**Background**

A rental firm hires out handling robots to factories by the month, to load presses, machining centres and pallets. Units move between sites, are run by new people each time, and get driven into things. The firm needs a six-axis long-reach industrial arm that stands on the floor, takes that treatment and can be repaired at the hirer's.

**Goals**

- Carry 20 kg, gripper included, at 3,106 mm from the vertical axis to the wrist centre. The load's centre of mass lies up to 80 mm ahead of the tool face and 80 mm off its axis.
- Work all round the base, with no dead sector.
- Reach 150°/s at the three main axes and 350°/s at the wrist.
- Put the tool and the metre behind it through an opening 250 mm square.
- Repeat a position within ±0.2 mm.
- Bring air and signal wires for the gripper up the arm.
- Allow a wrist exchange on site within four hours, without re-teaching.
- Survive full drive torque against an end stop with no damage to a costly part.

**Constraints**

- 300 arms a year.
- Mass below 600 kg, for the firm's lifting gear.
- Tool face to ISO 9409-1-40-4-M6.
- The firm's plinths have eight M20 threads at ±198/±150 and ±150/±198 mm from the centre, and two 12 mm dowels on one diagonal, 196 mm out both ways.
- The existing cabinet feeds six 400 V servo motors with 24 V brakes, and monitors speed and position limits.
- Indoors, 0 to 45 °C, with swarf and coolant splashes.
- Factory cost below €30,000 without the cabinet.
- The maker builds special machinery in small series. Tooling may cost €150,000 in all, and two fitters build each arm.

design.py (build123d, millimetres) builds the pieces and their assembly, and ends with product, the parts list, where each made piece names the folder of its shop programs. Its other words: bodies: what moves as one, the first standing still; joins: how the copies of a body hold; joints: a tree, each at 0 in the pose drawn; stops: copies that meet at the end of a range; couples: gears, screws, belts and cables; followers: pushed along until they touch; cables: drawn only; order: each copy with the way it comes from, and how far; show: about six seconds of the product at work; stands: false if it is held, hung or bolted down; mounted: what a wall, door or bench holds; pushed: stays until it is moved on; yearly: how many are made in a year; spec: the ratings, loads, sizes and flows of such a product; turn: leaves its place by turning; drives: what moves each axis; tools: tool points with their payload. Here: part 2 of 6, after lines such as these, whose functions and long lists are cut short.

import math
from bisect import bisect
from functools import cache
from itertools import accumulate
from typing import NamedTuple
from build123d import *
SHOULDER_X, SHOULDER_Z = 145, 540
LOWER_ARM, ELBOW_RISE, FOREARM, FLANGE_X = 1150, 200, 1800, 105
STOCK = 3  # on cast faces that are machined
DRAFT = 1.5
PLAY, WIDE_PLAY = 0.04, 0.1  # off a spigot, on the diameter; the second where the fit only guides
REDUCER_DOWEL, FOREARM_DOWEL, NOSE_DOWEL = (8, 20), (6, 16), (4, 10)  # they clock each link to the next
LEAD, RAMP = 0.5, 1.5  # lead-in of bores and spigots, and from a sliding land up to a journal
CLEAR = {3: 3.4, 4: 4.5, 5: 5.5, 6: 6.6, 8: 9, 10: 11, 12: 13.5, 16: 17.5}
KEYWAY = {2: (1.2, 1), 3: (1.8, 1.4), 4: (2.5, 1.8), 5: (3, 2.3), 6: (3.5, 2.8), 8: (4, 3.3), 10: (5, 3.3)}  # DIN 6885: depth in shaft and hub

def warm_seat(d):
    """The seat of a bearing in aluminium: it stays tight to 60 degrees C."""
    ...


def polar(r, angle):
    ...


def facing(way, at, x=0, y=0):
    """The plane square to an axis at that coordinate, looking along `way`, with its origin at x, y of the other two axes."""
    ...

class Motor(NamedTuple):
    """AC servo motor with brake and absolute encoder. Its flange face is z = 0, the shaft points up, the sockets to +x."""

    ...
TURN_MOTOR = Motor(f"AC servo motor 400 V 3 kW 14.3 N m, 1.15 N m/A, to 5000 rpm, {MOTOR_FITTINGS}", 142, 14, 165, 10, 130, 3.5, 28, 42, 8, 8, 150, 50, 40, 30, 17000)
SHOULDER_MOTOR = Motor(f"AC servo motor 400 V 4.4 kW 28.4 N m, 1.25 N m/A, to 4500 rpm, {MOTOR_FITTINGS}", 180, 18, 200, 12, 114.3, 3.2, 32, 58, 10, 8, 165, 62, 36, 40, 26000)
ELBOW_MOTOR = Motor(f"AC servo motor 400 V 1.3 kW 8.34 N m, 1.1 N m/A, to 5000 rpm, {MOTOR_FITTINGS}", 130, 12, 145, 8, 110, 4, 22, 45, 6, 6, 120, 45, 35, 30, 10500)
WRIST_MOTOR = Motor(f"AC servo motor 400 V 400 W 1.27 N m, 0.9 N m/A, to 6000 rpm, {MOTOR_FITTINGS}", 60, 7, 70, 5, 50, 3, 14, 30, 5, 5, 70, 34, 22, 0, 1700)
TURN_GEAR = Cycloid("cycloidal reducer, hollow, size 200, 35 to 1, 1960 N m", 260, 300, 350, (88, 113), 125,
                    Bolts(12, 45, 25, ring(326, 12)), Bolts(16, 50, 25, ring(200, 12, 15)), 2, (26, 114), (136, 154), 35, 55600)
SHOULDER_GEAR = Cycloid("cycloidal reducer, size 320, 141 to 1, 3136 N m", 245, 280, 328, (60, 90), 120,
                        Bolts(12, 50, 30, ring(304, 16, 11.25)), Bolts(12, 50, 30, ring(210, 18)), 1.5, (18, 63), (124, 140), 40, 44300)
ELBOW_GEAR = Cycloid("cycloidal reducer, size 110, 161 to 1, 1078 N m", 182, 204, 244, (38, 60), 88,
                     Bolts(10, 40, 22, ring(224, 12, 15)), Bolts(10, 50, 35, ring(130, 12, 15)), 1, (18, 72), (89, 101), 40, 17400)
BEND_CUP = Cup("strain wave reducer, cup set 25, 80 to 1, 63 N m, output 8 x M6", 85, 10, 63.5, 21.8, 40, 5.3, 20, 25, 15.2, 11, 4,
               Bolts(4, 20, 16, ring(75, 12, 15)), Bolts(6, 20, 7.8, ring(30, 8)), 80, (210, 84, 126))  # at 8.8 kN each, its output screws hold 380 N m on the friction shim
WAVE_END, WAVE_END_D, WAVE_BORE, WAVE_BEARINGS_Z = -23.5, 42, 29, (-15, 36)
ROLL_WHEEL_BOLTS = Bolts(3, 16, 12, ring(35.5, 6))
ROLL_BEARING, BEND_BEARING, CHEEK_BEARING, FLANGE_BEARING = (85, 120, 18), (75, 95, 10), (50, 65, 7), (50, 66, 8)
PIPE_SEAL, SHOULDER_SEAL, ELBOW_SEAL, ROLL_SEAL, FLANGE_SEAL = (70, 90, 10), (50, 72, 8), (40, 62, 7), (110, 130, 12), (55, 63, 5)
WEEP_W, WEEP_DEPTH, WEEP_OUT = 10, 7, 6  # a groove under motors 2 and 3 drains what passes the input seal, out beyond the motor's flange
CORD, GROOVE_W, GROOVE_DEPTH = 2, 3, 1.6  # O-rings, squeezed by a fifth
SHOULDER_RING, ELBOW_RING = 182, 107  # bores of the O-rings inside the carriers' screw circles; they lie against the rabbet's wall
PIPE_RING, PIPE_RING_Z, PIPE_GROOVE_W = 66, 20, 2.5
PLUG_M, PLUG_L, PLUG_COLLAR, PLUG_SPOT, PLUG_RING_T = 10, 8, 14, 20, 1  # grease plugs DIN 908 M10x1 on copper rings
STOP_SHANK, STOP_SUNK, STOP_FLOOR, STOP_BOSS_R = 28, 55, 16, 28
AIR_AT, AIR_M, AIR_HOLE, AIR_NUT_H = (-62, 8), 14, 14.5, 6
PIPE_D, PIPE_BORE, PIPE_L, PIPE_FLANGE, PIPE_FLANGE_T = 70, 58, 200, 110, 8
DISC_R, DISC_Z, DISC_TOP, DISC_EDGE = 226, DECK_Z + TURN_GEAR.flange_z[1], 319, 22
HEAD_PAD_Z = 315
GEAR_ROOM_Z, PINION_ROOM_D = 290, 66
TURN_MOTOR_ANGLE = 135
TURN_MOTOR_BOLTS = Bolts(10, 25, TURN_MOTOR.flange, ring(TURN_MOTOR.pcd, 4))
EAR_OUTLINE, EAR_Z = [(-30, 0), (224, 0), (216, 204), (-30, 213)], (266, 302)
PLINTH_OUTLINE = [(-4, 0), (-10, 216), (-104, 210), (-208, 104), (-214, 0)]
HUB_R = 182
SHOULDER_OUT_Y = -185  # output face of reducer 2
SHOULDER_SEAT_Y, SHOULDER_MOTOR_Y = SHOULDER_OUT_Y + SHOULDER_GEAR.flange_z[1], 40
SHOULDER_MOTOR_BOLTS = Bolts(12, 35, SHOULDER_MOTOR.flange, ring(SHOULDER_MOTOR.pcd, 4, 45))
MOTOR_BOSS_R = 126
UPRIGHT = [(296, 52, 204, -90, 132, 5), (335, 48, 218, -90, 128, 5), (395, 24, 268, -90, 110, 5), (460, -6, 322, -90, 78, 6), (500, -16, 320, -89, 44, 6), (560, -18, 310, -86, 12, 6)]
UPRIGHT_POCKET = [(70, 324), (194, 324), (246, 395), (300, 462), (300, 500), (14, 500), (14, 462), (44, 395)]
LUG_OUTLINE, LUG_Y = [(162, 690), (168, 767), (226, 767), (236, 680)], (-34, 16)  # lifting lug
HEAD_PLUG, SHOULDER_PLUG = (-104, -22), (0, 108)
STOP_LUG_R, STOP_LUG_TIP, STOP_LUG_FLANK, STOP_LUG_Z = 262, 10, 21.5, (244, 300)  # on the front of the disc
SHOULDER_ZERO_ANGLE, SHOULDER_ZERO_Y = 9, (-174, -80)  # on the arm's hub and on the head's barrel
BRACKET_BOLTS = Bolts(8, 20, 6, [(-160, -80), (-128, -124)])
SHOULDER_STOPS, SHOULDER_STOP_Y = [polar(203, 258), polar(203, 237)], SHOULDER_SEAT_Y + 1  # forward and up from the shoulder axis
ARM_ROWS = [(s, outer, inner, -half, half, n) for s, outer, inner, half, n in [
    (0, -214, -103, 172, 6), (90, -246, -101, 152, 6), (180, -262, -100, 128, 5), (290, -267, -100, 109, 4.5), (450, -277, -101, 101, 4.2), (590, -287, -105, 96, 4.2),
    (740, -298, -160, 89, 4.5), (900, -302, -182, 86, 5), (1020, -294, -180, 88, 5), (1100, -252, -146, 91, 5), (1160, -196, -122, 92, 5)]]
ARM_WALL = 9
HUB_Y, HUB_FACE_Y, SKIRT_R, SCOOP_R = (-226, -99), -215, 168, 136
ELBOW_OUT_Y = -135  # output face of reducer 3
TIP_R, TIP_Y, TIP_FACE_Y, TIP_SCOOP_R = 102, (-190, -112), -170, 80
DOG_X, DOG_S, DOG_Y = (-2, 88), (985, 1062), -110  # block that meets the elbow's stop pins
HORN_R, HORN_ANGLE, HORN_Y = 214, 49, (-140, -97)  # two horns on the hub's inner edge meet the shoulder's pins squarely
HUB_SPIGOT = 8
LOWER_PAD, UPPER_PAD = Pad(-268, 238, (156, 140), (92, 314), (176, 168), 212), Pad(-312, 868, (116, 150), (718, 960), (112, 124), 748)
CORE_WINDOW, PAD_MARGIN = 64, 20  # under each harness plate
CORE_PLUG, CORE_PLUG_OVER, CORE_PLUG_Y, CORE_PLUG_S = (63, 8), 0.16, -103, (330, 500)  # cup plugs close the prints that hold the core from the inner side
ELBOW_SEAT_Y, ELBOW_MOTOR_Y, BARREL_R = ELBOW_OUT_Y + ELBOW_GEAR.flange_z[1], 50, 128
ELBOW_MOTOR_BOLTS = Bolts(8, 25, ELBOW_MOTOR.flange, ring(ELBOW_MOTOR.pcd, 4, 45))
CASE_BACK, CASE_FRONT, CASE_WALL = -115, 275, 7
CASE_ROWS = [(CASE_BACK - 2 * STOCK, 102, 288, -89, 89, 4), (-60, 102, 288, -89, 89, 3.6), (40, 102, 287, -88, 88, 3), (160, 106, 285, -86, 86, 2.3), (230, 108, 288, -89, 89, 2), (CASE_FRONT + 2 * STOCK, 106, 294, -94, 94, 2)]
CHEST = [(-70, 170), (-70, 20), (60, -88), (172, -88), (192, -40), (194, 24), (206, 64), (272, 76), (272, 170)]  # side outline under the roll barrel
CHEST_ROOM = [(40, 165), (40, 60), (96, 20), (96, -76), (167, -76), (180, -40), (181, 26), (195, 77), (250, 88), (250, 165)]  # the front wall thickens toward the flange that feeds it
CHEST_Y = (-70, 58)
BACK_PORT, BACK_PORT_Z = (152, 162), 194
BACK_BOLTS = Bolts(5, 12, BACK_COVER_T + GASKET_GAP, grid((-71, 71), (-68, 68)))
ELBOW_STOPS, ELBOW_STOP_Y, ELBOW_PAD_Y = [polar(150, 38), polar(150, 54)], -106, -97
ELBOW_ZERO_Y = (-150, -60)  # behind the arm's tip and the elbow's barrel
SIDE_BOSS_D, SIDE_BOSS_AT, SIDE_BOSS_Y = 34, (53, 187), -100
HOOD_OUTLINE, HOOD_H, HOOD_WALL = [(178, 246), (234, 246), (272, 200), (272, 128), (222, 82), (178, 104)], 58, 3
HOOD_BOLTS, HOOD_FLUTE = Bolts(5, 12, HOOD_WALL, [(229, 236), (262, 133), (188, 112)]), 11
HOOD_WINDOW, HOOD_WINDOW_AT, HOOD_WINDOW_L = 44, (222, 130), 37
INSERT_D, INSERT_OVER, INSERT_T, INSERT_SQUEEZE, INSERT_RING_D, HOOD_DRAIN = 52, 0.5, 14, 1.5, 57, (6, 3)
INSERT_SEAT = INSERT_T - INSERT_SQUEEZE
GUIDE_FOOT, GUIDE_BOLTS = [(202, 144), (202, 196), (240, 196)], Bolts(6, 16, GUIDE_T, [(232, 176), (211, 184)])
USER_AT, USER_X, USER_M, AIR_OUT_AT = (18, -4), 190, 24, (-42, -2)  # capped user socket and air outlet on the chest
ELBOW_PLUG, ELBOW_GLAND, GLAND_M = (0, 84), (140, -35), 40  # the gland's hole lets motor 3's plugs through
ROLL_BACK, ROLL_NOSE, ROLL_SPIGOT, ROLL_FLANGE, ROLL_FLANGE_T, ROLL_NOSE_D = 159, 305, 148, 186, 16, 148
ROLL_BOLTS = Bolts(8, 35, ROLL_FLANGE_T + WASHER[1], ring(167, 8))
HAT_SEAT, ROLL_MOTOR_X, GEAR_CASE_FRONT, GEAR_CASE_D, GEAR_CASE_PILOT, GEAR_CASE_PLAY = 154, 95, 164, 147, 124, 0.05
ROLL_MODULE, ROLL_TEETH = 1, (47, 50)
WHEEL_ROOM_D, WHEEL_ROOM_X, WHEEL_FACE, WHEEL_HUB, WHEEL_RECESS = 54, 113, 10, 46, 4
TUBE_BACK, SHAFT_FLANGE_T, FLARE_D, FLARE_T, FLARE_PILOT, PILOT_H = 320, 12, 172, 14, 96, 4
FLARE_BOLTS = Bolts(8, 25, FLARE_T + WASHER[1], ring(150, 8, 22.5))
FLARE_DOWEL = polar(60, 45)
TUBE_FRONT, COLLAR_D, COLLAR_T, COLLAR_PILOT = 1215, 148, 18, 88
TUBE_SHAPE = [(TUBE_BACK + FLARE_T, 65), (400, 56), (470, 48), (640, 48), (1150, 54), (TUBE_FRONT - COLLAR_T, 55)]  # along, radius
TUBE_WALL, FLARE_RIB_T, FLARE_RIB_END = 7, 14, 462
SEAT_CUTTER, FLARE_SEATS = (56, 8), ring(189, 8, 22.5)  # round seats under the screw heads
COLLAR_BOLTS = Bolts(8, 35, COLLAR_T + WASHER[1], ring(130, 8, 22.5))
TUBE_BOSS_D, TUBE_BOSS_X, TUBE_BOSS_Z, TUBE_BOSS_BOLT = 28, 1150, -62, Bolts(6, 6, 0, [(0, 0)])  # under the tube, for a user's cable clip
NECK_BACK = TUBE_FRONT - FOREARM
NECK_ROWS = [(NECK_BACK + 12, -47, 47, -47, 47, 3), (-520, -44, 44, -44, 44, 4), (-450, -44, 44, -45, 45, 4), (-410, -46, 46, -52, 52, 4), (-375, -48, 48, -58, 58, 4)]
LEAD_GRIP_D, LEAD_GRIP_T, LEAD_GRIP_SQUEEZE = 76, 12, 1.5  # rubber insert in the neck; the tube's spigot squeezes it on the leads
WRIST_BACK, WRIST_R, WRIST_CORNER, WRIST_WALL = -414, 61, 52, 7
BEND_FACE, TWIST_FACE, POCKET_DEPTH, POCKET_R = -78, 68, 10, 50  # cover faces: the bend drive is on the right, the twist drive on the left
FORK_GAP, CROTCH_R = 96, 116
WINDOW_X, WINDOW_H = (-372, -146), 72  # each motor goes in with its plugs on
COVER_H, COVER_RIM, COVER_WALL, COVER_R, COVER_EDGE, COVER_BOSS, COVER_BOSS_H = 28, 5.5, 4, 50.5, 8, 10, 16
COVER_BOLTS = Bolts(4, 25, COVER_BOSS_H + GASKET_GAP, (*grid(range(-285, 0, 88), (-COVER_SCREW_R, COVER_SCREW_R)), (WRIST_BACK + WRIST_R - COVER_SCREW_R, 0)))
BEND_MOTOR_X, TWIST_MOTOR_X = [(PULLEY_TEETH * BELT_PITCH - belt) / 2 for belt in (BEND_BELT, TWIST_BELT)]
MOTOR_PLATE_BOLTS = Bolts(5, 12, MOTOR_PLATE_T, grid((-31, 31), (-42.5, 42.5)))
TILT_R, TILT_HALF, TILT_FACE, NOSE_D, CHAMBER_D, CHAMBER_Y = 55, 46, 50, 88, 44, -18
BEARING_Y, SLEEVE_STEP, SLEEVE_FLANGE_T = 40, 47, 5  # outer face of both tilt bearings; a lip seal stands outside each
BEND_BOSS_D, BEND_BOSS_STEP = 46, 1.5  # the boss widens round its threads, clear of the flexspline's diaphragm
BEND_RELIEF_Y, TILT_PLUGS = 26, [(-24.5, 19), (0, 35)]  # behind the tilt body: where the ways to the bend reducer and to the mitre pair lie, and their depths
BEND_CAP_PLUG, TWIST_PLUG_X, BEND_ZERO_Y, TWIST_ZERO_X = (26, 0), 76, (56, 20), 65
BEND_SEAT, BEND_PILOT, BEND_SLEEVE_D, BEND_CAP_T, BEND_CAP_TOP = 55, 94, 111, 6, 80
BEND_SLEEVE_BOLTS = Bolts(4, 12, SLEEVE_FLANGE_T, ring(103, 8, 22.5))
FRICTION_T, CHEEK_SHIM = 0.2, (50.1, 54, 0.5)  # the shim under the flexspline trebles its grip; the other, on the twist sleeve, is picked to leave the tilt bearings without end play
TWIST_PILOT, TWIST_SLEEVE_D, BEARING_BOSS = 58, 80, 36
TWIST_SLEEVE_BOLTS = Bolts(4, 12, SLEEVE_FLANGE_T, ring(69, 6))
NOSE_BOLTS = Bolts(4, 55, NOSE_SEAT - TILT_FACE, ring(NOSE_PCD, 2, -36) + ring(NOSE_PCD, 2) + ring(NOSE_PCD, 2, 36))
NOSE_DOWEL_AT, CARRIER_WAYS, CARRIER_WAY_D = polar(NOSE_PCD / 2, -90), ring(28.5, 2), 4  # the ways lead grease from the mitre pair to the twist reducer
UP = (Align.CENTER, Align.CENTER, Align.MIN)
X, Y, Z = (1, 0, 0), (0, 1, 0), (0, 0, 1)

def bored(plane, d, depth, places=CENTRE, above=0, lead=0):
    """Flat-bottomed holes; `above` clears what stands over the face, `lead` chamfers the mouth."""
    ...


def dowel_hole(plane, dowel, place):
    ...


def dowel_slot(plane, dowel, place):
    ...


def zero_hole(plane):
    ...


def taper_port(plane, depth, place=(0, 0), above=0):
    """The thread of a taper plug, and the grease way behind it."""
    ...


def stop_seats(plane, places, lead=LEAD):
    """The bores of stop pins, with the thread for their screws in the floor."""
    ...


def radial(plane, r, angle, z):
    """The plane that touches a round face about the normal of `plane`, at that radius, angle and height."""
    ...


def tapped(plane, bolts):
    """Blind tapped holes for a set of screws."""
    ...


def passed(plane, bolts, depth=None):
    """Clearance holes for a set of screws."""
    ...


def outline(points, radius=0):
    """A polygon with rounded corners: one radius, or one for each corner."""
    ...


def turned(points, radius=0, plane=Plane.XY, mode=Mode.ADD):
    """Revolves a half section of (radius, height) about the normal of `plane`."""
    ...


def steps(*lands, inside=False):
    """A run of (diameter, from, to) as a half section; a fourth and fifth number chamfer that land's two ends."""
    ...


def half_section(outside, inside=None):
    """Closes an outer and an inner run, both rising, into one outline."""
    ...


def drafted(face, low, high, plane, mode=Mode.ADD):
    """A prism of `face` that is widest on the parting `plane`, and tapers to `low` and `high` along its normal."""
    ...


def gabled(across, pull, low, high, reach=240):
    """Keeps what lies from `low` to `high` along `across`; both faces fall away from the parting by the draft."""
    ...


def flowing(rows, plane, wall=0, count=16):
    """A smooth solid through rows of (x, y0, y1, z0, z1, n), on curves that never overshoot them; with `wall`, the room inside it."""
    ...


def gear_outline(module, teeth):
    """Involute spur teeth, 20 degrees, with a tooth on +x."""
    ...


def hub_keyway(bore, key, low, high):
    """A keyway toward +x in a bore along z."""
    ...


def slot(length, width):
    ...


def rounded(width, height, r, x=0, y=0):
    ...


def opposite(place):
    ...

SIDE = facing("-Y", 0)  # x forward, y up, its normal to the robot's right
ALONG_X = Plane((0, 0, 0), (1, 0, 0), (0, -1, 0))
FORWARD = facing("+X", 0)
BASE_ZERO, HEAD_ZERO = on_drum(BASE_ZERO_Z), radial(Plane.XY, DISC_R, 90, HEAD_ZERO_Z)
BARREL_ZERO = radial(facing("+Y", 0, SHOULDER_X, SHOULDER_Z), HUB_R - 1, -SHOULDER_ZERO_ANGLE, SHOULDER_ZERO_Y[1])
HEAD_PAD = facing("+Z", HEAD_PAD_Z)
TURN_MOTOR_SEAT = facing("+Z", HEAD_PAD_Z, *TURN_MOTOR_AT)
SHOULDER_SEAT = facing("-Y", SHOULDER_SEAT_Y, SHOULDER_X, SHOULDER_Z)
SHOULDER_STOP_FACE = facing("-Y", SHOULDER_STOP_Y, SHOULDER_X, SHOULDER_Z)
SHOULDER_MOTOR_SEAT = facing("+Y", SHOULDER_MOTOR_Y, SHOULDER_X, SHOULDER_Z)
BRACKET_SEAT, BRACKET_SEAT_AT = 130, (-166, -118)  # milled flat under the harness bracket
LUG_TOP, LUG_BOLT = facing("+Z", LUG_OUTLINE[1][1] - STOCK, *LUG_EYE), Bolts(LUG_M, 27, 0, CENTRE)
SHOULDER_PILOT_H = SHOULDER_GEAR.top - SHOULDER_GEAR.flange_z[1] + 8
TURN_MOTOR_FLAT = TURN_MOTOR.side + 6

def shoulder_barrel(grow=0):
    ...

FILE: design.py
@cache
def head_form():
    with BuildPart() as table:
        turned([(0, DISC_Z - STOCK), (DISC_R - 30, DISC_Z - STOCK), (DISC_R - 30, DISC_Z), (DISC_R, DISC_Z), (DISC_R, DISC_TOP + 2), (0, DISC_TOP + 12)], [0, 0, 0, 0, DISC_EDGE, 0])
        with BuildPart(mode=Mode.PRIVATE) as ear:
            extrude(Plane.XY.offset(EAR_Z[0] - 9) * outline(EAR_OUTLINE, [0, 0, 34, 0]), EAR_Z[1] - EAR_Z[0] + 18)
            gabled(Z, Y, EAR_Z[0] - 5, EAR_Z[1] + 5)
        with BuildPart(mode=Mode.PRIVATE) as plinth:  # of motor 1
            extrude(Plane.XY.offset(EAR_Z[0] - 9) * outline(PLINTH_OUTLINE, [0, 0, 30, 30, 0]), 80)
            gabled(Z, Y, EAR_Z[0] - 5, DISC_TOP + 20)
        with BuildPart(mode=Mode.PRIVATE) as lug:
            root = STOP_LUG_TIP / 2 + (STOP_LUG_R - DISC_R + 20) * math.tan(math.radians(STOP_LUG_FLANK))
            plan = [(DISC_R - 20, -root), (STOP_LUG_R, -STOP_LUG_TIP / 2), (STOP_LUG_R + 0.2, 0), (STOP_LUG_R, STOP_LUG_TIP / 2), (DISC_R - 20, root)]
            extrude(Plane.XY.offset(DISC_Z) * outline(plan, [0, 3, 0, 3, 0]), DISC_TOP - DISC_Z)
            gabled(Z, Y, *STOP_LUG_Z)
        add([ear.part, plinth.part, lug.part])
        gabled(Z, Y, 0, DISC_TOP + 4)
    with BuildPart() as form:
        add(table.part)
        add(flowing(UPRIGHT, Plane((0, 0, 0), Z, Y), count=12))
        add(shoulder_barrel())
        drafted(outline(LUG_OUTLINE, 6), -LUG_Y[1], -LUG_Y[0], SIDE)
        for place in SHOULDER_STOPS:
            turned([(0, SHOULDER_STOP_Y), (STOP_BOSS_R + 2, SHOULDER_STOP_Y), (STOP_BOSS_R - 1, 0), (0, 0)], plane=SHOULDER_STOP_FACE.shift_origin(SHOULDER_STOP_FACE.from_local_coords(place)))
    return form.part


@cache
def head_cores():
    under, pilot_r = DISC_Z - STOCK, TURN_GEAR.body / 2 - STOCK
    with BuildPart() as turn_core:
        turned([(0, under - 30), (DISC_R - 14, under - 30), (DISC_R - 15, GEAR_ROOM_Z - 2), (TURN_GEAR.flange / 2 + 2, GEAR_ROOM_Z - 2), (TURN_GEAR.flange / 2 + 2, under), (pilot_r, under),
                (pilot_r - 1, GEAR_ROOM_Z), (PIPE_D / 2, GEAR_ROOM_Z), (PIPE_D / 2 - 1, DISC_TOP + 24), (0, DISC_TOP + 30)], [0, 0, 12, 10, 0, 0, 6, 0, 0, 0])
    with BuildPart() as shoulder_core:
        y, r = SHOULDER_SEAT_Y, SHOULDER_GEAR.body / 2 - STOCK
        turned([(0, y - 45), (r - 2, y - 45), (r, y - STOCK), (r, y + 34), (HUB_R - 15, y + 44), (HUB_R - 15, -4), (MOTOR_BOSS_R, SHOULDER_MOTOR_Y - 24), (MOTOR_BOSS_R - 8, SHOULDER_MOTOR_Y - 30), (28, SHOULDER_MOTOR_Y - 30),
                (26, SHOULDER_MOTOR_Y + 40), (0, SHOULDER_MOTOR_Y + 40)], [0, 0, 0, 4, 8, 8, 5, 5, 0, 0, 0], plane=facing("+Y", 0, SHOULDER_X, SHOULDER_Z))
    with BuildPart() as pocket_core:
        drafted(outline(UPRIGHT_POCKET, 12), -160, 72, SIDE)
        add(shoulder_barrel(-1), mode=Mode.SUBTRACT)
        bored(SHOULDER_STOP_FACE, 2 * STOP_BOSS_R - 4, STOP_SUNK + STOP_FLOOR, SHOULDER_STOPS)
    return turn_core.part, shoulder_core.part, pocket_core.part


def o_ring_groove(plane, bore):
    """A rabbet in a face, for an O-ring of that bore."""
    bored(plane, bore + 2 * GROOVE_W, GROOVE_DEPTH)


def weep_floor(motor_seat, motor, seal):
    """The floor of the drain groove in a motor's seat, with x along it, and its length."""
    start, end = (seal[1] - WEEP_W) / 2 - 2, motor.side / 2 + WEEP_OUT
    return Plane(motor_seat.location * Pos(0, (start + end) / 2, -WEEP_DEPTH) * Rot(0, 0, 90)), end - start


def weep_groove(motor_seat, motor, seal):
    floor, length = weep_floor(motor_seat, motor, seal)
    extrude(floor * slot(length, WEEP_W), WEEP_DEPTH, mode=Mode.SUBTRACT)


def plug_port(plane, place, depth, above=8):
    bored(plane, PLUG_SPOT, 0, [place], above=above)
    bored(plane, PLUG_M, PLUG_L + 2, [place])
    bored(plane, PLUG_M - 1, depth, [place])


def make_turning_head():
    under = facing("-Z", DISC_Z)
    with BuildPart() as head:
        add(head_form())
        for core in head_cores():
            add(core, mode=Mode.SUBTRACT)
        split(bisect_by=Plane.XY.offset(DISC_Z))
        bored(under, TURN_GEAR.body, 14)
        o_ring_groove(under, TURN_GEAR.body)
        tapped(under, TURN_GEAR.case_bolts)
        dowel_slot(under, REDUCER_DOWEL, opposite(TURN_GEAR.case_bolts.dowel))
        bored(facing("-Z", GEAR_ROOM_Z), PIPE_SEAL[1], PIPE_SEAL[2] + 1, lead=LEAD)
        bored(facing("-Z", GEAR_ROOM_Z), PIPE_D + 6, DISC_TOP + 5 - GEAR_ROOM_Z)
        extrude(TURN_MOTOR_SEAT * (Rot(0, 0, TURN_MOTOR_ANGLE) * rounded(TURN_MOTOR_FLAT, TURN_MOTOR_FLAT, 20)), 10, mode=Mode.SUBTRACT)
        bored(TURN_MOTOR_SEAT, TURN_MOTOR.pilot, TURN_MOTOR.pilot_h + 1)
        o_ring_groove(TURN_MOTOR_SEAT, TURN_MOTOR.pilot)
        bored(TURN_MOTOR_SEAT, PINION_ROOM_D, HEAD_PAD_Z - DISC_Z - 12)
        tapped(TURN_MOTOR_SEAT, TURN_MOTOR_BOLTS)
        bored(HEAD_PAD, BRACKET_SEAT, 0, [BRACKET_SEAT_AT], above=10)
        tapped(HEAD_PAD, BRACKET_BOLTS)
        plug_port(HEAD_PAD, HEAD_PLUG, HEAD_PAD_Z - GEAR_ROOM_Z + 1)
        split(bisect_by=LUG_TOP, keep=Keep.BOTTOM)
        tapped(LUG_TOP, LUG_BOLT)
        bored(SHOULDER_SEAT, 2 * HUB_R + 4, 0, above=STOCK + 1)
        bored(SHOULDER_SEAT, SHOULDER_GEAR.body, SHOULDER_PILOT_H)
        o_ring_groove(SHOULDER_SEAT, SHOULDER_GEAR.body)
        tapped(SHOULDER_SEAT, SHOULDER_GEAR.case_bolts)
        dowel_slot(SHOULDER_SEAT, REDUCER_DOWEL, opposite(SHOULDER_GEAR.case_bolts.dowel))
        stop_seats(SHOULDER_STOP_FACE, SHOULDER_STOPS, lead=0)
        bored(SHOULDER_MOTOR_SEAT, 2 * MOTOR_BOSS_R + 4, 0, above=3 * STOCK)
        bored(SHOULDER_MOTOR_SEAT, SHOULDER_MOTOR.pilot, SHOULDER_MOTOR.pilot_h + 1, lead=LEAD)
        bored(SHOULDER_MOTOR_SEAT, SHOULDER_SEAL[1], SEAL_DEPTH + SHOULDER_SEAL[2])
        weep_groove(SHOULDER_MOTOR_SEAT, SHOULDER_MOTOR, SHOULDER_SEAL)
        tapped(SHOULDER_MOTOR_SEAT, SHOULDER_MOTOR_BOLTS)
        plug_port(SHOULDER_MOTOR_SEAT, opposite(SHOULDER_PLUG), 32, above=1)
        zero_hole(HEAD_ZERO)
        zero_hole(BARREL_ZERO)
    return head.part


SEAL_DEPTH = 10  # from a motor's face to its input seal
ARM_ALONG = Plane((0, 0, 0), (0, 0, 1), (-1, 0, 0))
HUB_AXIS, TIP_AXIS = facing("+Y", 0), facing("+Y", 0, 0, LOWER_ARM)
CORE_PLUG_SEATS = [facing("+Y", CORE_PLUG_Y, 0, s) for s in CORE_PLUG_S]
HUB_ZERO, TIP_ZERO = radial(HUB_AXIS, HUB_R, -SHOULDER_ZERO_ANGLE, SHOULDER_ZERO_Y[0]), radial(TIP_AXIS, TIP_R, 180, ELBOW_ZERO_Y[0])


def pad_face(pad):
    return facing("-Y", pad.y, 0, pad.s)


@cache
def arm_form():
    across = Plane((0, 0, 0), (0, 1, 0), (1, 0, 0))  # the parting: x to the left, y along the arm
    with BuildPart() as form:
        add(flowing(ARM_ROWS, ARM_ALONG, count=26))
        turned([(0, HUB_Y[0] - 20), (HUB_R, HUB_Y[0] + 3), (HUB_R, HUB_Y[1] + STOCK - 1), (SKIRT_R - 8, HUB_Y[1] + STOCK + 2), (0, HUB_Y[1] + STOCK + 2)], [0, 26, 0, 0, 0], HUB_AXIS)
        turned([(0, TIP_Y[0] - 10), (TIP_R, TIP_Y[0] + 1), (TIP_R, TIP_Y[1] + STOCK - 1), (TIP_R - 22, TIP_Y[1] + STOCK + 2), (0, TIP_Y[1] + STOCK + 2)], [0, 14, 0, 0, 0], TIP_AXIS)
        for pad in (LOWER_PAD, UPPER_PAD):
            drafted(rounded(48, pad.size[1], 5, pad.y - STOCK - 2 + 24, pad.s), -pad.size[0] / 2, pad.size[0] / 2, across)
        drafted(rounded(DOG_Y + 200, DOG_S[1] - DOG_S[0], 8, (DOG_Y - 200) / 2, sum(DOG_S) / 2), *DOG_X, across)
        with BuildPart(mode=Mode.PRIVATE) as horns:
            side = [polar(HUB_R - 20, 90 - HORN_ANGLE), polar(HORN_R, 90 - HORN_ANGLE), (90, HORN_R - 12)]
            extrude(SIDE.offset(90) * outline([*side, (0, HORN_R - 6), *((-x, s) for x, s in side[::-1])], [0, 3, 0, 0, 0, 3, 0]), 60)
            gabled(Y, X, *HORN_Y)
        add(horns.part)
    return form.part


def hub_scoop():
    y = HUB_FACE_Y - STOCK
    with BuildPart() as scoop:
        turned([(0, y), (SCOOP_R - 8, y), (SCOOP_R + 14, y - 70), (0, y - 90)], [0, 5, 0, 0], HUB_AXIS)
    return scoop.part


def tip_scoop():
    y = TIP_FACE_Y - STOCK
    with BuildPart() as scoop:
        turned([(0, y), (TIP_SCOOP_R, y), (TIP_SCOOP_R + 20, y - 150), (0, y - 164)], [0, 4, 0, 0], TIP_AXIS)
    return scoop.part


@cache
def arm_cores():
    with BuildPart() as shank:
        add(flowing(ARM_ROWS[1:-1], ARM_ALONG, ARM_WALL + 1, 22))
        turned([(0, -320), (SCOOP_R + 34, -320), (SCOOP_R + 6, -222), (HUB_R - 2, -196), (HUB_R - 2, -80), (0, -80)], plane=HUB_AXIS, mode=Mode.SUBTRACT)
        turned([(0, -340), (TIP_SCOOP_R + 32, -340), (TIP_SCOOP_R + 12, -180), (TIP_R + 2, -160), (TIP_R + 2, -80), (0, -80)], plane=TIP_AXIS, mode=Mode.SUBTRACT)
        for pad in (LOWER_PAD, UPPER_PAD):
            turned([(0, -48), (CORE_WINDOW / 2, -48), (CORE_WINDOW / 2, 45), (0, 50)], plane=pad_face(pad))
        for face in CORE_PLUG_SEATS:
            turned([(0, -30), (CORE_PLUG[0] / 2 - STOCK, -30), (CORE_PLUG[0] / 2 - STOCK, 55), (0, 60)], plane=face)
    with BuildPart() as cup:
        y, r = SHOULDER_OUT_Y + STOCK, SHOULDER_GEAR.carrier / 2
        turned([(0, y - 12), (80, y - 12), (86, y), (r - STOCK, y), (r - STOCK, y + HUB_SPIGOT), (r + 12, y + HUB_SPIGOT), (r + 20, y - 8), (SKIRT_R - 2, y - 8), (SKIRT_R, HUB_Y[1] + 40), (0, HUB_Y[1] + 62)],
               [0, 4, 0, 0, 0, 3, 5, 12, 0, 0], HUB_AXIS)
    with BuildPart() as tip_cup:
        y, r = ELBOW_OUT_Y + STOCK, ELBOW_GEAR.carrier / 2 - STOCK
        turned([(0, y - 16), (44, y - 16), (50, y), (r, y), (r, TIP_Y[1] + 36), (0, TIP_Y[1] + 48)], [0, 4, 0, 0, 0, 0], TIP_AXIS)
    return shank.part, cup.part, tip_cup.part, hub_scoop(), tip_scoop()


HUB_FACE, TIP_FACE = facing("-Y", HUB_FACE_Y), facing("-Y", TIP_FACE_Y, 0, LOWER_ARM)
HUB_SEAT, TIP_SEAT = facing("+Y", SHOULDER_OUT_Y), facing("+Y", ELBOW_OUT_Y, 0, LOWER_ARM)
HUB_FLAT, TIP_FLAT = 2 * SCOOP_R - 28, 2 * TIP_SCOOP_R - 8


def make_lower_arm():
    with BuildPart() as arm:
        add(arm_form())
        for core in arm_cores():
            add(core, mode=Mode.SUBTRACT)
        bored(facing("+Y", HUB_Y[1]), 2 * HUB_R + 4, 0, above=12)
        bored(facing("+Y", SHOULDER_OUT_Y + HUB_SPIGOT), SHOULDER_GEAR.carrier + 36, 0, above=STOCK + 1)
        bored(facing("+Y", SHOULDER_OUT_Y + HUB_SPIGOT), SHOULDER_GEAR.carrier, HUB_SPIGOT, lead=LEAD)
        bored(facing("+Y", TIP_Y[1], 0, LOWER_ARM), 2 * TIP_R + 4, 0, above=10)
        bored(facing("+Y", TIP_Y[1], 0, LOWER_ARM), ELBOW_GEAR.carrier, TIP_Y[1] - ELBOW_OUT_Y, lead=LEAD)
        bored(HUB_SEAT, SHOULDER_RING + 2 * CORD, GROOVE_DEPTH)
        bored(TIP_SEAT, ELBOW_RING + 2 * CORD, GROOVE_DEPTH)
        for face, gear in ((HUB_SEAT, SHOULDER_GEAR), (TIP_SEAT, ELBOW_GEAR)):
            dowel_slot(face, REDUCER_DOWEL, gear.carrier_bolts.dowel)
        for face in CORE_PLUG_SEATS:
            bored(face, CORE_PLUG[0], CORE_PLUG[1], above=6)
        zero_hole(HUB_ZERO)
        zero_hole(TIP_ZERO)
        for face, flat, gear in ((HUB_FACE, HUB_FLAT, SHOULDER_GEAR), (TIP_FACE, TIP_FLAT, ELBOW_GEAR)):
            bored(face, flat, 0, above=STOCK + 1)
            passed(face, gear.carrier_bolts)
            plug_port(face, (0, 0), gear.carrier_bolts.grip, above=1)
        for pad in (LOWER_PAD, UPPER_PAD):
            extrude(pad_face(pad) * rounded(pad.widths[1] + 2 * PAD_MARGIN, pad.ends[1] - pad.ends[0] + 2 * PAD_MARGIN, PAD_MARGIN, 0, sum(pad.ends) / 2 - pad.s), 12, mode=Mode.SUBTRACT)
            tapped(pad_face(pad), pad.bolts)
    return arm.part


ELBOW_SEAT, ELBOW_MOTOR_SEAT, ELBOW_PAD = facing("-Y", ELBOW_SEAT_Y), facing("+Y", ELBOW_MOTOR_Y), facing("-Y", ELBOW_PAD_Y)
ROLL_FACE, BACK_FACE = facing("+X", CASE_FRONT, 0, ELBOW_RISE), facing("-X", CASE_BACK, 0, BACK_PORT_Z)
USER_FACE, AIR_OUT_FACE, ELBOW_STOP_FACE = facing("+X", USER_X, *USER_AT), facing("+X", USER_X, *AIR_OUT_AT), facing("-Y", ELBOW_STOP_Y)
ELBOW_ZERO = radial(HUB_AXIS, BARREL_R - 1.5, 180, ELBOW_ZERO_Y[1])
HOOD_FLAT = rounded(120, 200, 0, 225, 164)
GLAND_FACE = facing("+Y", CHEST_Y[1] - 2, *ELBOW_GLAND)
ELBOW_MOTOR_FLAT, BACK_FLAT, USER_SPOT, AIR_SPOT, GLAND_SPOT, ELBOW_PILOT_H = 196, 236, 44, 26, 56, ELBOW_GEAR.top - ELBOW_GEAR.flange_z[1] + 4


@cache
def elbow_form():
    with BuildPart() as chest:
        drafted(outline(CHEST, [0, 20, 20, 22, 40, 40, 14, 14, 0]), -CHEST_Y[1], -CHEST_Y[0], SIDE)
        fillet([e for e in chest.edges() if (abs(e.center().Y - CHEST_Y[0]) < 0.01 or abs(e.center().Y - CHEST_Y[1]) < 0.01)], 9)
    with BuildPart() as form:
        add(flowing(CASE_ROWS, ALONG_X, count=12))
        gabled(X, Y, CASE_BACK - STOCK - 2, CASE_FRONT + STOCK + 2)
        add(chest.part)
        turned([(0, ELBOW_SEAT_Y - STOCK), (BARREL_R - 2, ELBOW_SEAT_Y - STOCK), (BARREL_R, 0), (BARREL_R - 1, 14), (ELBOW_MOTOR_FLAT / 2, ELBOW_MOTOR_Y + STOCK), (0, ELBOW_MOTOR_Y + STOCK)], [0, 0, 0, 20, 0, 0], HUB_AXIS)
        extrude(SIDE.offset(40) * outline(HOOD_OUTLINE, 14), STOCK - ELBOW_PAD_Y - 40, taper=DRAFT)
        for x, z in ELBOW_STOPS:
            turned([(0, -STOP_SUNK - 9), (STOP_BOSS_R + 3, -STOP_SUNK - 9), (STOP_BOSS_R + 1, STOCK), (0, STOCK)], plane=facing("-Y", ELBOW_STOP_Y, x, z))
        turned([(0, -17), (SIDE_BOSS_D / 2 + 2, -17), (SIDE_BOSS_D / 2, 0), (0, 0)], [0, 0, 3, 0], facing("-Y", SIDE_BOSS_Y, *SIDE_BOSS_AT))
    return form.part


@cache
def elbow_cores():
    with BuildPart() as room:
        add(flowing(CASE_ROWS, ALONG_X, CASE_WALL, 12))
        split(bisect_by=facing("+X", CASE_BACK + 16))
        split(bisect_by=facing("-X", CASE_FRONT - 26))
        extrude(SIDE.offset(-CHEST_Y[0] - 9) * outline(CHEST_ROOM, 8), CHEST_Y[0] - CHEST_Y[1] + 20)
        turned([(0, -110), (BARREL_R + 6, -110), (BARREL_R + 6, ELBOW_SEAT_Y + 12), (BARREL_R - 6, ELBOW_SEAT_Y + 32), (BARREL_R - 20, -28), (BARREL_R - 20, 70), (0, 70)], plane=HUB_AXIS, mode=Mode.SUBTRACT)
        for x, z in ELBOW_STOPS:
            bored(facing("-Y", ELBOW_STOP_Y, x, z), 2 * STOP_BOSS_R, STOP_SUNK + STOP_FLOOR, above=10)
        extrude(facing("+X", 0, 0, ELBOW_RISE) * Face(gear_case_outline().outer_wire().offset_2d(2)), ROLL_BACK)  # the gear case's way past these bosses
        r = SIDE_BOSS_D / 2 - CASE_WALL  # the side boss is hollow
        turned([(0, -SIDE_BOSS_D), (r + 2, -SIDE_BOSS_D), (r, -CASE_WALL), (0, -CASE_WALL)], [0, 0, 3, 0], facing("-Y", SIDE_BOSS_Y, *SIDE_BOSS_AT))
        extrude(BACK_FACE.offset(30) * rounded(BACK_PORT[1], BACK_PORT[0], 52), -52)
        turned([(0, -32), (ROLL_SPIGOT / 2 - STOCK, -32), (ROLL_SPIGOT / 2 - STOCK, 40), (0, 50)], plane=ROLL_FACE)
        turned([(0, -50), (HOOD_WINDOW / 2 - 2, -50), (HOOD_WINDOW / 2 - 4, 25), (0, 25)], plane=facing("-Y", ELBOW_PAD_Y, *HOOD_WINDOW_AT))
    with BuildPart() as gear_room:
        r, y = ELBOW_GEAR.body / 2 - STOCK, ELBOW_MOTOR_Y
        turned([(0, ELBOW_SEAT_Y - 40), (r - 2, ELBOW_SEAT_Y - 40), (r, ELBOW_SEAT_Y - STOCK), (r, 10), (r - 12, y - 23), (23, y - 23), (21, y + 35), (0, y + 35)], [0, 0, 0, 10, 6, 0, 0, 0], HUB_AXIS)
    return room.part, gear_room.part

def make_elbow_housing():
    with BuildPart() as case:
        add(elbow_form())
        for core in elbow_cores():
            add(core, mode=Mode.SUBTRACT)
        bored(BACK_FACE, BACK_FLAT, 0, above=2 * STOCK + 1)
        split(bisect_by=facing("-X", CASE_FRONT))
        bored(ELBOW_SEAT, 2 * BARREL_R - 2, 0, above=40)
        bored(ELBOW_SEAT, ELBOW_GEAR.body, ELBOW_PILOT_H)
        o_ring_groove(ELBOW_SEAT, ELBOW_GEAR.body)
        tapped(ELBOW_SEAT, ELBOW_GEAR.case_bolts)
        dowel_slot(ELBOW_SEAT, REDUCER_DOWEL, opposite(ELBOW_GEAR.case_bolts.dowel))
        split(bisect_by=ELBOW_STOP_FACE, keep=Keep.BOTTOM)
        stop_seats(ELBOW_STOP_FACE, ELBOW_STOPS)
        extrude(ELBOW_PAD * HOOD_FLAT, STOCK + 1, mode=Mode.SUBTRACT)
        bored(ELBOW_PAD, INSERT_D, INSERT_SEAT, [HOOD_WINDOW_AT], lead=LEAD)
        bored(ELBOW_PAD, HOOD_WINDOW, HOOD_WINDOW_L, [HOOD_WINDOW_AT])
        tapped(ELBOW_PAD, GUIDE_BOLTS)
        tapped(ELBOW_PAD, HOOD_BOLTS)
        bored(ELBOW_MOTOR_SEAT, ELBOW_MOTOR_FLAT, 0, above=12)
        bored(ELBOW_MOTOR_SEAT, ELBOW_MOTOR.pilot, ELBOW_MOTOR.pilot_h + 1, lead=LEAD)
        bored(ELBOW_MOTOR_SEAT, ELBOW_SEAL[1], SEAL_DEPTH + ELBOW_SEAL[2])
        weep_groove(ELBOW_MOTOR_SEAT, ELBOW_MOTOR, ELBOW_SEAL)
        tapped(ELBOW_MOTOR_SEAT, ELBOW_MOTOR_BOLTS)
        plug_port(ELBOW_MOTOR_SEAT, ELBOW_PLUG, 28, above=1)
        bored(GLAND_FACE, GLAND_SPOT, 0, above=4)
        bored(GLAND_FACE, GLAND_M, 14)
        bored(ROLL_FACE, ROLL_SPIGOT, 34, lead=LEAD)
        tapped(ROLL_FACE, ROLL_BOLTS)
        dowel_hole(ROLL_FACE, FOREARM_DOWEL, ROLL_BOLTS.dowel)
        bored(USER_FACE, USER_SPOT, 0, above=6)
        bored(USER_FACE, USER_M, 14)
        bored(AIR_OUT_FACE, AIR_SPOT, 0, above=6)
        bored(AIR_OUT_FACE, AIR_M, 14)
        tapped(BACK_FACE, BACK_BOLTS)
        zero_hole(ELBOW_ZERO)
    return case.part


TUBE_BOSS, FLARE_FACE, COLLAR_FACE = facing("-Z", TUBE_BOSS_Z, TUBE_BOSS_X), facing("-X", TUBE_BACK), facing("+X", TUBE_FRONT)


@cache
def tube_form():
    back, front, flare_r, collar_r = TUBE_BACK - STOCK - 2, TUBE_FRONT + PILOT_H + STOCK + 1, FLARE_D / 2 + STOCK, COLLAR_D / 2
    (first, first_r), *middle, (last, last_r) = TUBE_SHAPE
    with BuildPart() as form:
        turned([(0, back - 1), (flare_r, back - 1), (flare_r, first + 1), (first_r, first + 4), *((r, x) for x, r in middle), (last_r, last - STOCK - 2), (collar_r, last - STOCK + 1), (collar_r, front + 1), (0, front + 1)],
               [0, 0, 0, 3, 0, 300, 0, 0, 0, 0, 0, 0], FORWARD)
        gabled(X, Z, back, front)
        rib = outline([(TUBE_BACK + 4, 0), (FLARE_RIB_END, 0), (FLARE_RIB_END, 44), (TUBE_BACK + 40, FLARE_D / 2 - 2), (TUBE_BACK + 4, FLARE_D / 2 - 1)], [0, 0, 0, 40, 0])
        for way in (1, -1):
            drafted(Rot(90 - 90 * way, 0, 0) * rib, -FLARE_RIB_T / 2, FLARE_RIB_T / 2, Plane.XY)
            with BuildPart(mode=Mode.PRIVATE) as upright:
                extrude(Rot(90 * way, 0, 0) * rib, FLARE_RIB_T, both=True)
                gabled(Y, Z, -FLARE_RIB_T / 2 - 1, FLARE_RIB_T / 2 + 1)
            add(upright.part)
        turned([(0, -12), (TUBE_BOSS_D / 2 + 1, -12), (TUBE_BOSS_D / 2, 0), (0, 0)], [0, 0, 3, 0], TUBE_BOSS)
    return form.part


@cache
def tube_core():
    with BuildPart() as core:
        turned([(0, TUBE_BACK - 76), (FLARE_PILOT / 2 - 8, TUBE_BACK - 70), (FLARE_PILOT / 2 - 8, TUBE_BACK + 12), (TUBE_SHAPE[0][1] - TUBE_WALL - 4, TUBE_BACK + 34), *((r - TUBE_WALL, x) for x, r in TUBE_SHAPE[1:-1]),
                (COLLAR_PILOT / 2 - 10, TUBE_FRONT - 14), (COLLAR_PILOT / 2 - 10, TUBE_FRONT + 70), (0, TUBE_FRONT + 76)], plane=FORWARD)
    return core.part


def make_forearm_tube():
    flare, collar = facing("+X", TUBE_BACK + FLARE_T), facing("-X", TUBE_FRONT - COLLAR_T)
    with BuildPart() as tube:
        add(tube_form())
        add(tube_core(), mode=Mode.SUBTRACT)
        turned([(0, TUBE_BACK + PILOT_H + 1), (FLARE_PILOT / 2, TUBE_BACK + PILOT_H + 1), (FLARE_PILOT / 2, TUBE_BACK + LEAD), (FLARE_PILOT / 2 + LEAD, TUBE_BACK), (FLARE_D / 2 - 1, TUBE_BACK), (FLARE_D / 2, TUBE_BACK + 1),
                (FLARE_D / 2, TUBE_BACK + 30), (100, TUBE_BACK + 30), (100, TUBE_BACK - 10), (0, TUBE_BACK - 10)], plane=FORWARD, mode=Mode.SUBTRACT)
        r, pilot_r = COLLAR_D / 2, (COLLAR_PILOT - PLAY) / 2
        turned([(0, TUBE_FRONT + PILOT_H), (pilot_r - LEAD, TUBE_FRONT + PILOT_H), (pilot_r, TUBE_FRONT + PILOT_H - LEAD), (pilot_r, TUBE_FRONT), (r - 1, TUBE_FRONT), (r + 1, TUBE_FRONT - 2), (r + 1, TUBE_FRONT - COLLAR_T),
                (TUBE_SHAPE[-1][1] + 2, TUBE_FRONT - COLLAR_T), (TUBE_SHAPE[-1][1] + 2, TUBE_FRONT - COLLAR_T - SEAT_CUTTER[1]), (100, TUBE_FRONT - COLLAR_T - SEAT_CUTTER[1]), (100, TUBE_FRONT + 20), (0, TUBE_FRONT + 20)], plane=FORWARD, mode=Mode.SUBTRACT)
        bored(flare, SEAT_CUTTER[0], 0, FLARE_SEATS, above=SEAT_CUTTER[1])
        passed(flare, FLARE_BOLTS)
        passed(collar, COLLAR_BOLTS)
        dowel_hole(FLARE_FACE, FOREARM_DOWEL, opposite(FLARE_DOWEL))
        dowel_hole(COLLAR_FACE, FOREARM_DOWEL, COLLAR_BOLTS.dowel)
        tapped(TUBE_BOSS, TUBE_BOSS_BOLT)
    return tube.part


def wrist_outline(r):
    """The side outline of the wrist at half depth r: round about the bend axis, with two corners behind."""
    back, corner = WRIST_BACK + WRIST_R - r, WRIST_CORNER - WRIST_R + r
    with BuildSketch() as shape:
        with BuildLine():
            ThreePointArc((0, -r), (r, 0), (0, r))
            FilletPolyline((0, r), (back, r), (back, -r), (0, -r), radius=corner)
        make_face()
    return shape.sketch.face()


BEND_FLOOR, TWIST_FLOOR = facing("-Y", BEND_FACE + POCKET_DEPTH), facing("+Y", TWIST_FACE - POCKET_DEPTH)
NECK_FACE, LEAD_GRIP_SEAT = facing("-X", NECK_BACK), PILOT_H + LEAD_GRIP_T - LEAD_GRIP_SQUEEZE
CHEEK_ZERO, TILT_ZERO = radial(HUB_AXIS, WRIST_R + 0.5, -90, BEND_ZERO_Y[0]), radial(HUB_AXIS, TILT_R, -90, BEND_ZERO_Y[1])
COLLAR_THREAD = COLLAR_T + 5


@cache
def wrist_form():
    with BuildPart() as form:
        drafted(wrist_outline(WRIST_R + 2), -TWIST_FACE - STOCK, STOCK - BEND_FACE, SIDE)
        add(flowing(NECK_ROWS, ALONG_X, count=10))
        with BuildPart(mode=Mode.PRIVATE) as collar:
            turned([(0, NECK_BACK - 2 * STOCK), (COLLAR_D / 2, NECK_BACK - 2 * STOCK), (COLLAR_D / 2, NECK_BACK + COLLAR_T + 2), (0, NECK_BACK + COLLAR_T + 12)], [0, 0, 4, 0], FORWARD)
            gabled(X, Y, NECK_BACK - STOCK - 2, 0)
        add(collar.part)
        for floor in (BEND_FLOOR, TWIST_FLOOR):
            extrude(floor.offset(POCKET_DEPTH + STOCK) * wrist_outline(POCKET_R - STOCK), POCKET_DEPTH, dir=-floor.z_dir, taper=5, mode=Mode.SUBTRACT)
    return form.part


@cache
def wrist_cores():
    inner = BEND_FACE + POCKET_DEPTH + 11, TWIST_FACE - POCKET_DEPTH - 11
    with BuildPart() as bay:
        back = WRIST_BACK + 14
        extrude(facing("+Y", inner[0]) * rounded(-CROTCH_R - 10 - back, 2 * (WRIST_R - WRIST_WALL), 36, (back - CROTCH_R - 10) / 2), inner[1] - inner[0])
        drafted(rounded(WINDOW_X[1] - WINDOW_X[0] + 4, WINDOW_H + 4, 9, sum(WINDOW_X) / 2), -95, 105, SIDE)
        add(flowing(NECK_ROWS, ALONG_X, WRIST_WALL + 1, 10))
        split(bisect_by=facing("+X", NECK_BACK + LEAD_GRIP_SEAT + WRIST_WALL))
        turned([(0, NECK_BACK - 55), (32, NECK_BACK - 50), (32, NECK_BACK + 30), (0, NECK_BACK + 30)], plane=FORWARD)
    with BuildPart() as fork:
        turned([(0, -FORK_GAP / 2), (CROTCH_R - 1.5, -FORK_GAP / 2), (CROTCH_R, 0), (CROTCH_R - 1.5, FORK_GAP / 2), (0, FORK_GAP / 2)], [0, 5, 0, 5, 0], HUB_AXIS)
        turned([(0, -100), (BEND_PILOT / 2 - 5, -100), (BEND_PILOT / 2 - 2, 0), (TWIST_PILOT / 2 - 2, 0), (TWIST_PILOT / 2 - 5, 90), (0, 90)], plane=HUB_AXIS)
    return bay.part, fork.part


def motor_plate_bolts(x):
    return MOTOR_PLATE_BOLTS._replace(places=[(x + u, v) for u, v in MOTOR_PLATE_BOLTS.places])


def make_wrist_housing():
    with BuildPart() as case:
        add(wrist_form())
        for core in wrist_cores():
            add(core, mode=Mode.SUBTRACT)
        split(bisect_by=facing("+X", NECK_BACK))
        bored(NECK_FACE, COLLAR_PILOT, PILOT_H + 1, lead=LEAD)
        bored(NECK_FACE, LEAD_GRIP_D, LEAD_GRIP_SEAT)
        bored(NECK_FACE, COLLAR_BOLTS.m, COLLAR_THREAD, COLLAR_BOLTS.places)
        dowel_hole(NECK_FACE, FOREARM_DOWEL, opposite(COLLAR_BOLTS.dowel))
        zero_hole(CHEEK_ZERO)
        for floor, pilot, bolts, x in ((BEND_FLOOR, BEND_PILOT, BEND_SLEEVE_BOLTS, BEND_MOTOR_X), (TWIST_FLOOR, TWIST_PILOT, TWIST_SLEEVE_BOLTS, TWIST_MOTOR_X)):
            face = floor.offset(POCKET_DEPTH)
            extrude(face * wrist_outline(WRIST_R + 6), STOCK + 1, mode=Mode.SUBTRACT)
            extrude(floor * wrist_outline(POCKET_R), POCKET_DEPTH, mode=Mode.SUBTRACT)
            bored(floor, pilot, 24, lead=LEAD)
            tapped(floor, bolts)
            bored(floor, MOTOR_PLATE_BOLTS.m, 14, motor_plate_bolts(x).places)
            tapped(face, COVER_BOLTS)
        bored(BEND_FLOOR, BEND_SLEEVE_D + 1, 0, above=POCKET_DEPTH)
    return case.part


COVER_STOCK = 2


@cache
def cover_form():
    """The face that lies on the wrist is z = 0."""
    with BuildPart() as form:
        extrude(Plane.XY.offset(COVER_RIM) * wrist_outline(COVER_R), COVER_H - COVER_RIM, taper=4)
        fillet(form.faces().sort_by(Axis.Z)[-1].edges(), COVER_EDGE)
        extrude(Plane.XY.offset(-COVER_STOCK) * wrist_outline(WRIST_R), COVER_RIM + COVER_STOCK, taper=3)
        for x, y in COVER_BOLTS.places:
            boss = Pos(x, y, COVER_RIM - 1) * Rot(0, 0, math.copysign(90, y) if y else 180) * Pos(-COVER_BOSS / 2, 0) * slot(2 * COVER_BOSS, COVER_BOSS)
            extrude(boss, COVER_BOSS_H + COVER_STOCK - COVER_RIM + 1, taper=2)
    return form.part


@cache
def cover_core():
    with BuildPart() as core:
        mouth = Plane.XY.offset(-COVER_STOCK) * wrist_outline(COVER_R - COVER_WALL + 0.5)
        extrude(mouth, COVER_H + COVER_STOCK - COVER_WALL, taper=4)
        fillet(core.faces().sort_by(Axis.Z)[-1].edges(), COVER_EDGE - COVER_WALL)
        extrude(mouth, 24, dir=(0, 0, -1), taper=4)
    return core.part


def make_wrist_cover():
    seat = Plane.XY.offset(COVER_BOSS_H)
    with BuildPart() as cover:
        add(cover_form())
        add(cover_core(), mode=Mode.SUBTRACT)
        split(bisect_by=Plane.XY)
        bored(seat, COVER_BOSS, 0, COVER_BOLTS.places, above=COVER_H)
        passed(seat, COVER_BOLTS)
    return cover.part


TILT_RIGHT, TILT_LEFT, TILT_FRONT = facing("-Y", -TILT_HALF), facing("+Y", TILT_HALF), facing("+X", TILT_FACE)
BEND_BOSS_Y, BEND_BEARING_SEAT, CHEEK_SEAT = BEND_SEAT - BEND_CUP.depth - FRICTION_T, TILT_HALF - BEARING_Y + BEND_BEARING[2], TILT_HALF - BEARING_Y + CHEEK_BEARING[2]
TILT_PORTS = [(facing("-X", -TILT_R, y), depth) for y, depth in TILT_PLUGS]


@cache
def tilt_form():
    with BuildPart() as form:
        turned([(0, -TILT_R), (TILT_R, -TILT_R), (TILT_R, TILT_R), (0, TILT_R)], plane=HUB_AXIS)
        turned([(0, 0), (NOSE_D / 2, 0), (NOSE_D / 2, TILT_R), (0, TILT_R)], plane=FORWARD)
        gabled(Y, Z, -TILT_HALF - STOCK - 0.5, TILT_HALF + STOCK + 0.5)
        gabled(X, Z, -2 * TILT_R, TILT_FACE + STOCK + 0.5)
    return form.part


@cache
def tilt_cores():
    with BuildPart() as chamber:
        turned([(0, CHAMBER_Y), (CHAMBER_D / 2, CHAMBER_Y), (CHAMBER_D / 2, TILT_HALF + 40), (0, TILT_HALF + 44)], [0, 3, 0, 0], HUB_AXIS)
        turned([(0, 0), (BEARING_BOSS / 2 - STOCK, 0), (BEARING_BOSS / 2 - STOCK, TILT_R + 25), (0, TILT_R + 28)], plane=FORWARD)
    return (chamber.part,)


def make_tilt_body():
    with BuildPart() as body:
        add(tilt_form())
        add(tilt_cores()[0], mode=Mode.SUBTRACT)
        for face in (TILT_RIGHT, TILT_LEFT, TILT_FRONT):
            split(bisect_by=face, keep=Keep.BOTTOM)
        r, seat_r, shoulder = BEND_CUP.boss / 2, warm_seat(BEND_BEARING[1]) / 2, TILT_HALF - BEND_BEARING_SEAT
        boss = [(0, BEND_BOSS_Y), (r, BEND_BOSS_Y), (r, BEND_BOSS_Y - BEND_BOSS_STEP), (BEND_BOSS_D / 2, BEND_BOSS_Y - BEND_BOSS_STEP), (BEND_BOSS_D / 2, BEND_RELIEF_Y)]
        turned([*boss, (BEND_BEARING[1] / 2 - 3, BEND_RELIEF_Y), (BEND_BEARING[1] / 2 - 3, shoulder), (seat_r, shoulder), (seat_r, TILT_HALF - LEAD), (seat_r + LEAD, TILT_HALF), (0, TILT_HALF)],
               plane=SIDE, mode=Mode.SUBTRACT)
        bored(facing("-Y", -BEND_BOSS_Y), BEND_CUP.bore, 4)
        bored(facing("-Y", -BEND_BOSS_Y), BEND_CUP.boss_bolts.m, BEND_BOSS_Y + CHAMBER_Y + 1, BEND_CUP.boss_bolts.places)
        bored(TILT_LEFT, warm_seat(CHEEK_BEARING[1]), CHEEK_SEAT, lead=LEAD)
        bored(TILT_LEFT, CHEEK_BEARING[1] - 5, CHEEK_SEAT + 2)
        bored(TILT_FRONT, BEARING_BOSS, TILT_FACE - 8, lead=LEAD)
        tapped(TILT_FRONT, NOSE_BOLTS)
        dowel_hole(TILT_FRONT, NOSE_DOWEL, NOSE_DOWEL_AT)
        for face, depth in TILT_PORTS:
            taper_port(face, depth)
        zero_hole(TILT_ZERO)
    return body.part


# ================================================================ gears
CHIP_ROOM = 5


class Pinion(NamedTuple):
    """A gear on a motor's shaft, in the motor's frame: its lands (diameter, from, to) under the teeth."""

    motor: Motor
    module: float
    teeth: int
    lands: list
    face: tuple
    screw_l: int

    @property
    def tip(self):
        return self.module * (self.teeth + 2)

    @property
    def relief(self):
        """The groove that the keyway runs out into."""
        return round(self.motor.shaft + 2 * KEYWAY[self.motor.key][1] + 0.4), self.motor.shaft_l - CHIP_ROOM, self.motor.shaft_l


def input_gear(motor, gear, motor_y, out_y, seal, screw_l):
    face = (motor_y - out_y - gear.gear_z[1] - 1, motor_y - out_y - gear.gear_z[0] + 1)
    neck, shoulder = gear.module * (gear.teeth[0] - 2.5) - 0.5, motor.shaft_l + 7
    return Pinion(motor, gear.module, gear.teeth[0], [(seal[0], 6, shoulder, LEAD, 5), (neck, shoulder, face[0])], face, screw_l)


TURN_PINION = Pinion(TURN_MOTOR, TURN_GEAR.module, TURN_GEAR.teeth[0], [(44, 10, 30, LEAD)], (30, 50), 25)
SHOULDER_PINION = input_gear(SHOULDER_MOTOR, SHOULDER_GEAR, SHOULDER_MOTOR_Y, SHOULDER_OUT_Y, SHOULDER_SEAL, 60)
ELBOW_PINION = input_gear(ELBOW_MOTOR, ELBOW_GEAR, ELBOW_MOTOR_Y, ELBOW_OUT_Y, ELBOW_SEAL, 60)
ROLL_PINION = Pinion(WRIST_MOTOR, ROLL_MODULE, ROLL_TEETH[0], [(28, 12, 22, LEAD)], (22, 35), 14)


def pinion_body(p):
    motor = p.motor
    with BuildPart() as gear:
        turned(half_section(steps(*p.lands)))
        extrude(Plane.XY.offset(p.face[0]) * gear_outline(p.module, p.teeth), p.face[1] - p.face[0])
        bored(facing("-Z", p.lands[0][1]), motor.shaft, motor.shaft_l - p.lands[0][1], lead=LEAD)
        turned(half_section(steps(p.relief)), mode=Mode.SUBTRACT)
        hub_keyway(motor.shaft, motor.key, 0, motor.shaft_l - 1)
        Hole(CLEAR[motor.end_m] / 2)
    return gear.part


def make_turn_pinion():
    return pinion_body(TURN_PINION)


def make_shoulder_input_gear():
    return pinion_body(SHOULDER_PINION)


def make_elbow_input_gear():
    return pinion_body(ELBOW_PINION)


def make_roll_pinion():
    return pinion_body(ROLL_PINION)


WHEEL_X = HAT_SEAT + WAVE_END - ROLL_WHEEL_BOLTS.grip
WHEEL_L = ROLL_WHEEL_BOLTS.grip + WHEEL_RECESS


def make_roll_wheel():
    with BuildPart() as wheel:
        extrude(gear_outline(ROLL_MODULE, ROLL_TEETH[1]), WHEEL_FACE)
        Cylinder(WHEEL_HUB / 2, WHEEL_L, align=UP)
        bored(facing("+Z", WHEEL_L), WAVE_END_D, WHEEL_RECESS, lead=0.3)
        Hole(WAVE_BORE / 2)
        passed(facing("-Z", 0), ROLL_WHEEL_BOLTS)
    return wheel.part


# ================================================================ turned pieces: the outside and the inside as lands of (diameter, from, to, chamfers)
def round_body(outside, inside=None):
    turned(half_section(steps(*outside), steps(*inside, inside=True) if inside else None))


PIPE = ([(PIPE_FLANGE, 0, PIPE_FLANGE_T, LEAD), (PIPE_D - PLAY, PIPE_FLANGE_T, PIPE_RING_Z), (PIPE_D - 2 * GROOVE_DEPTH, PIPE_RING_Z, PIPE_RING_Z + PIPE_GROOVE_W), (PIPE_D - PLAY, PIPE_RING_Z + PIPE_GROOVE_W, PIPE_L, 0, 2)],
        [(PIPE_BORE, 0, PIPE_L, 2, 2)])
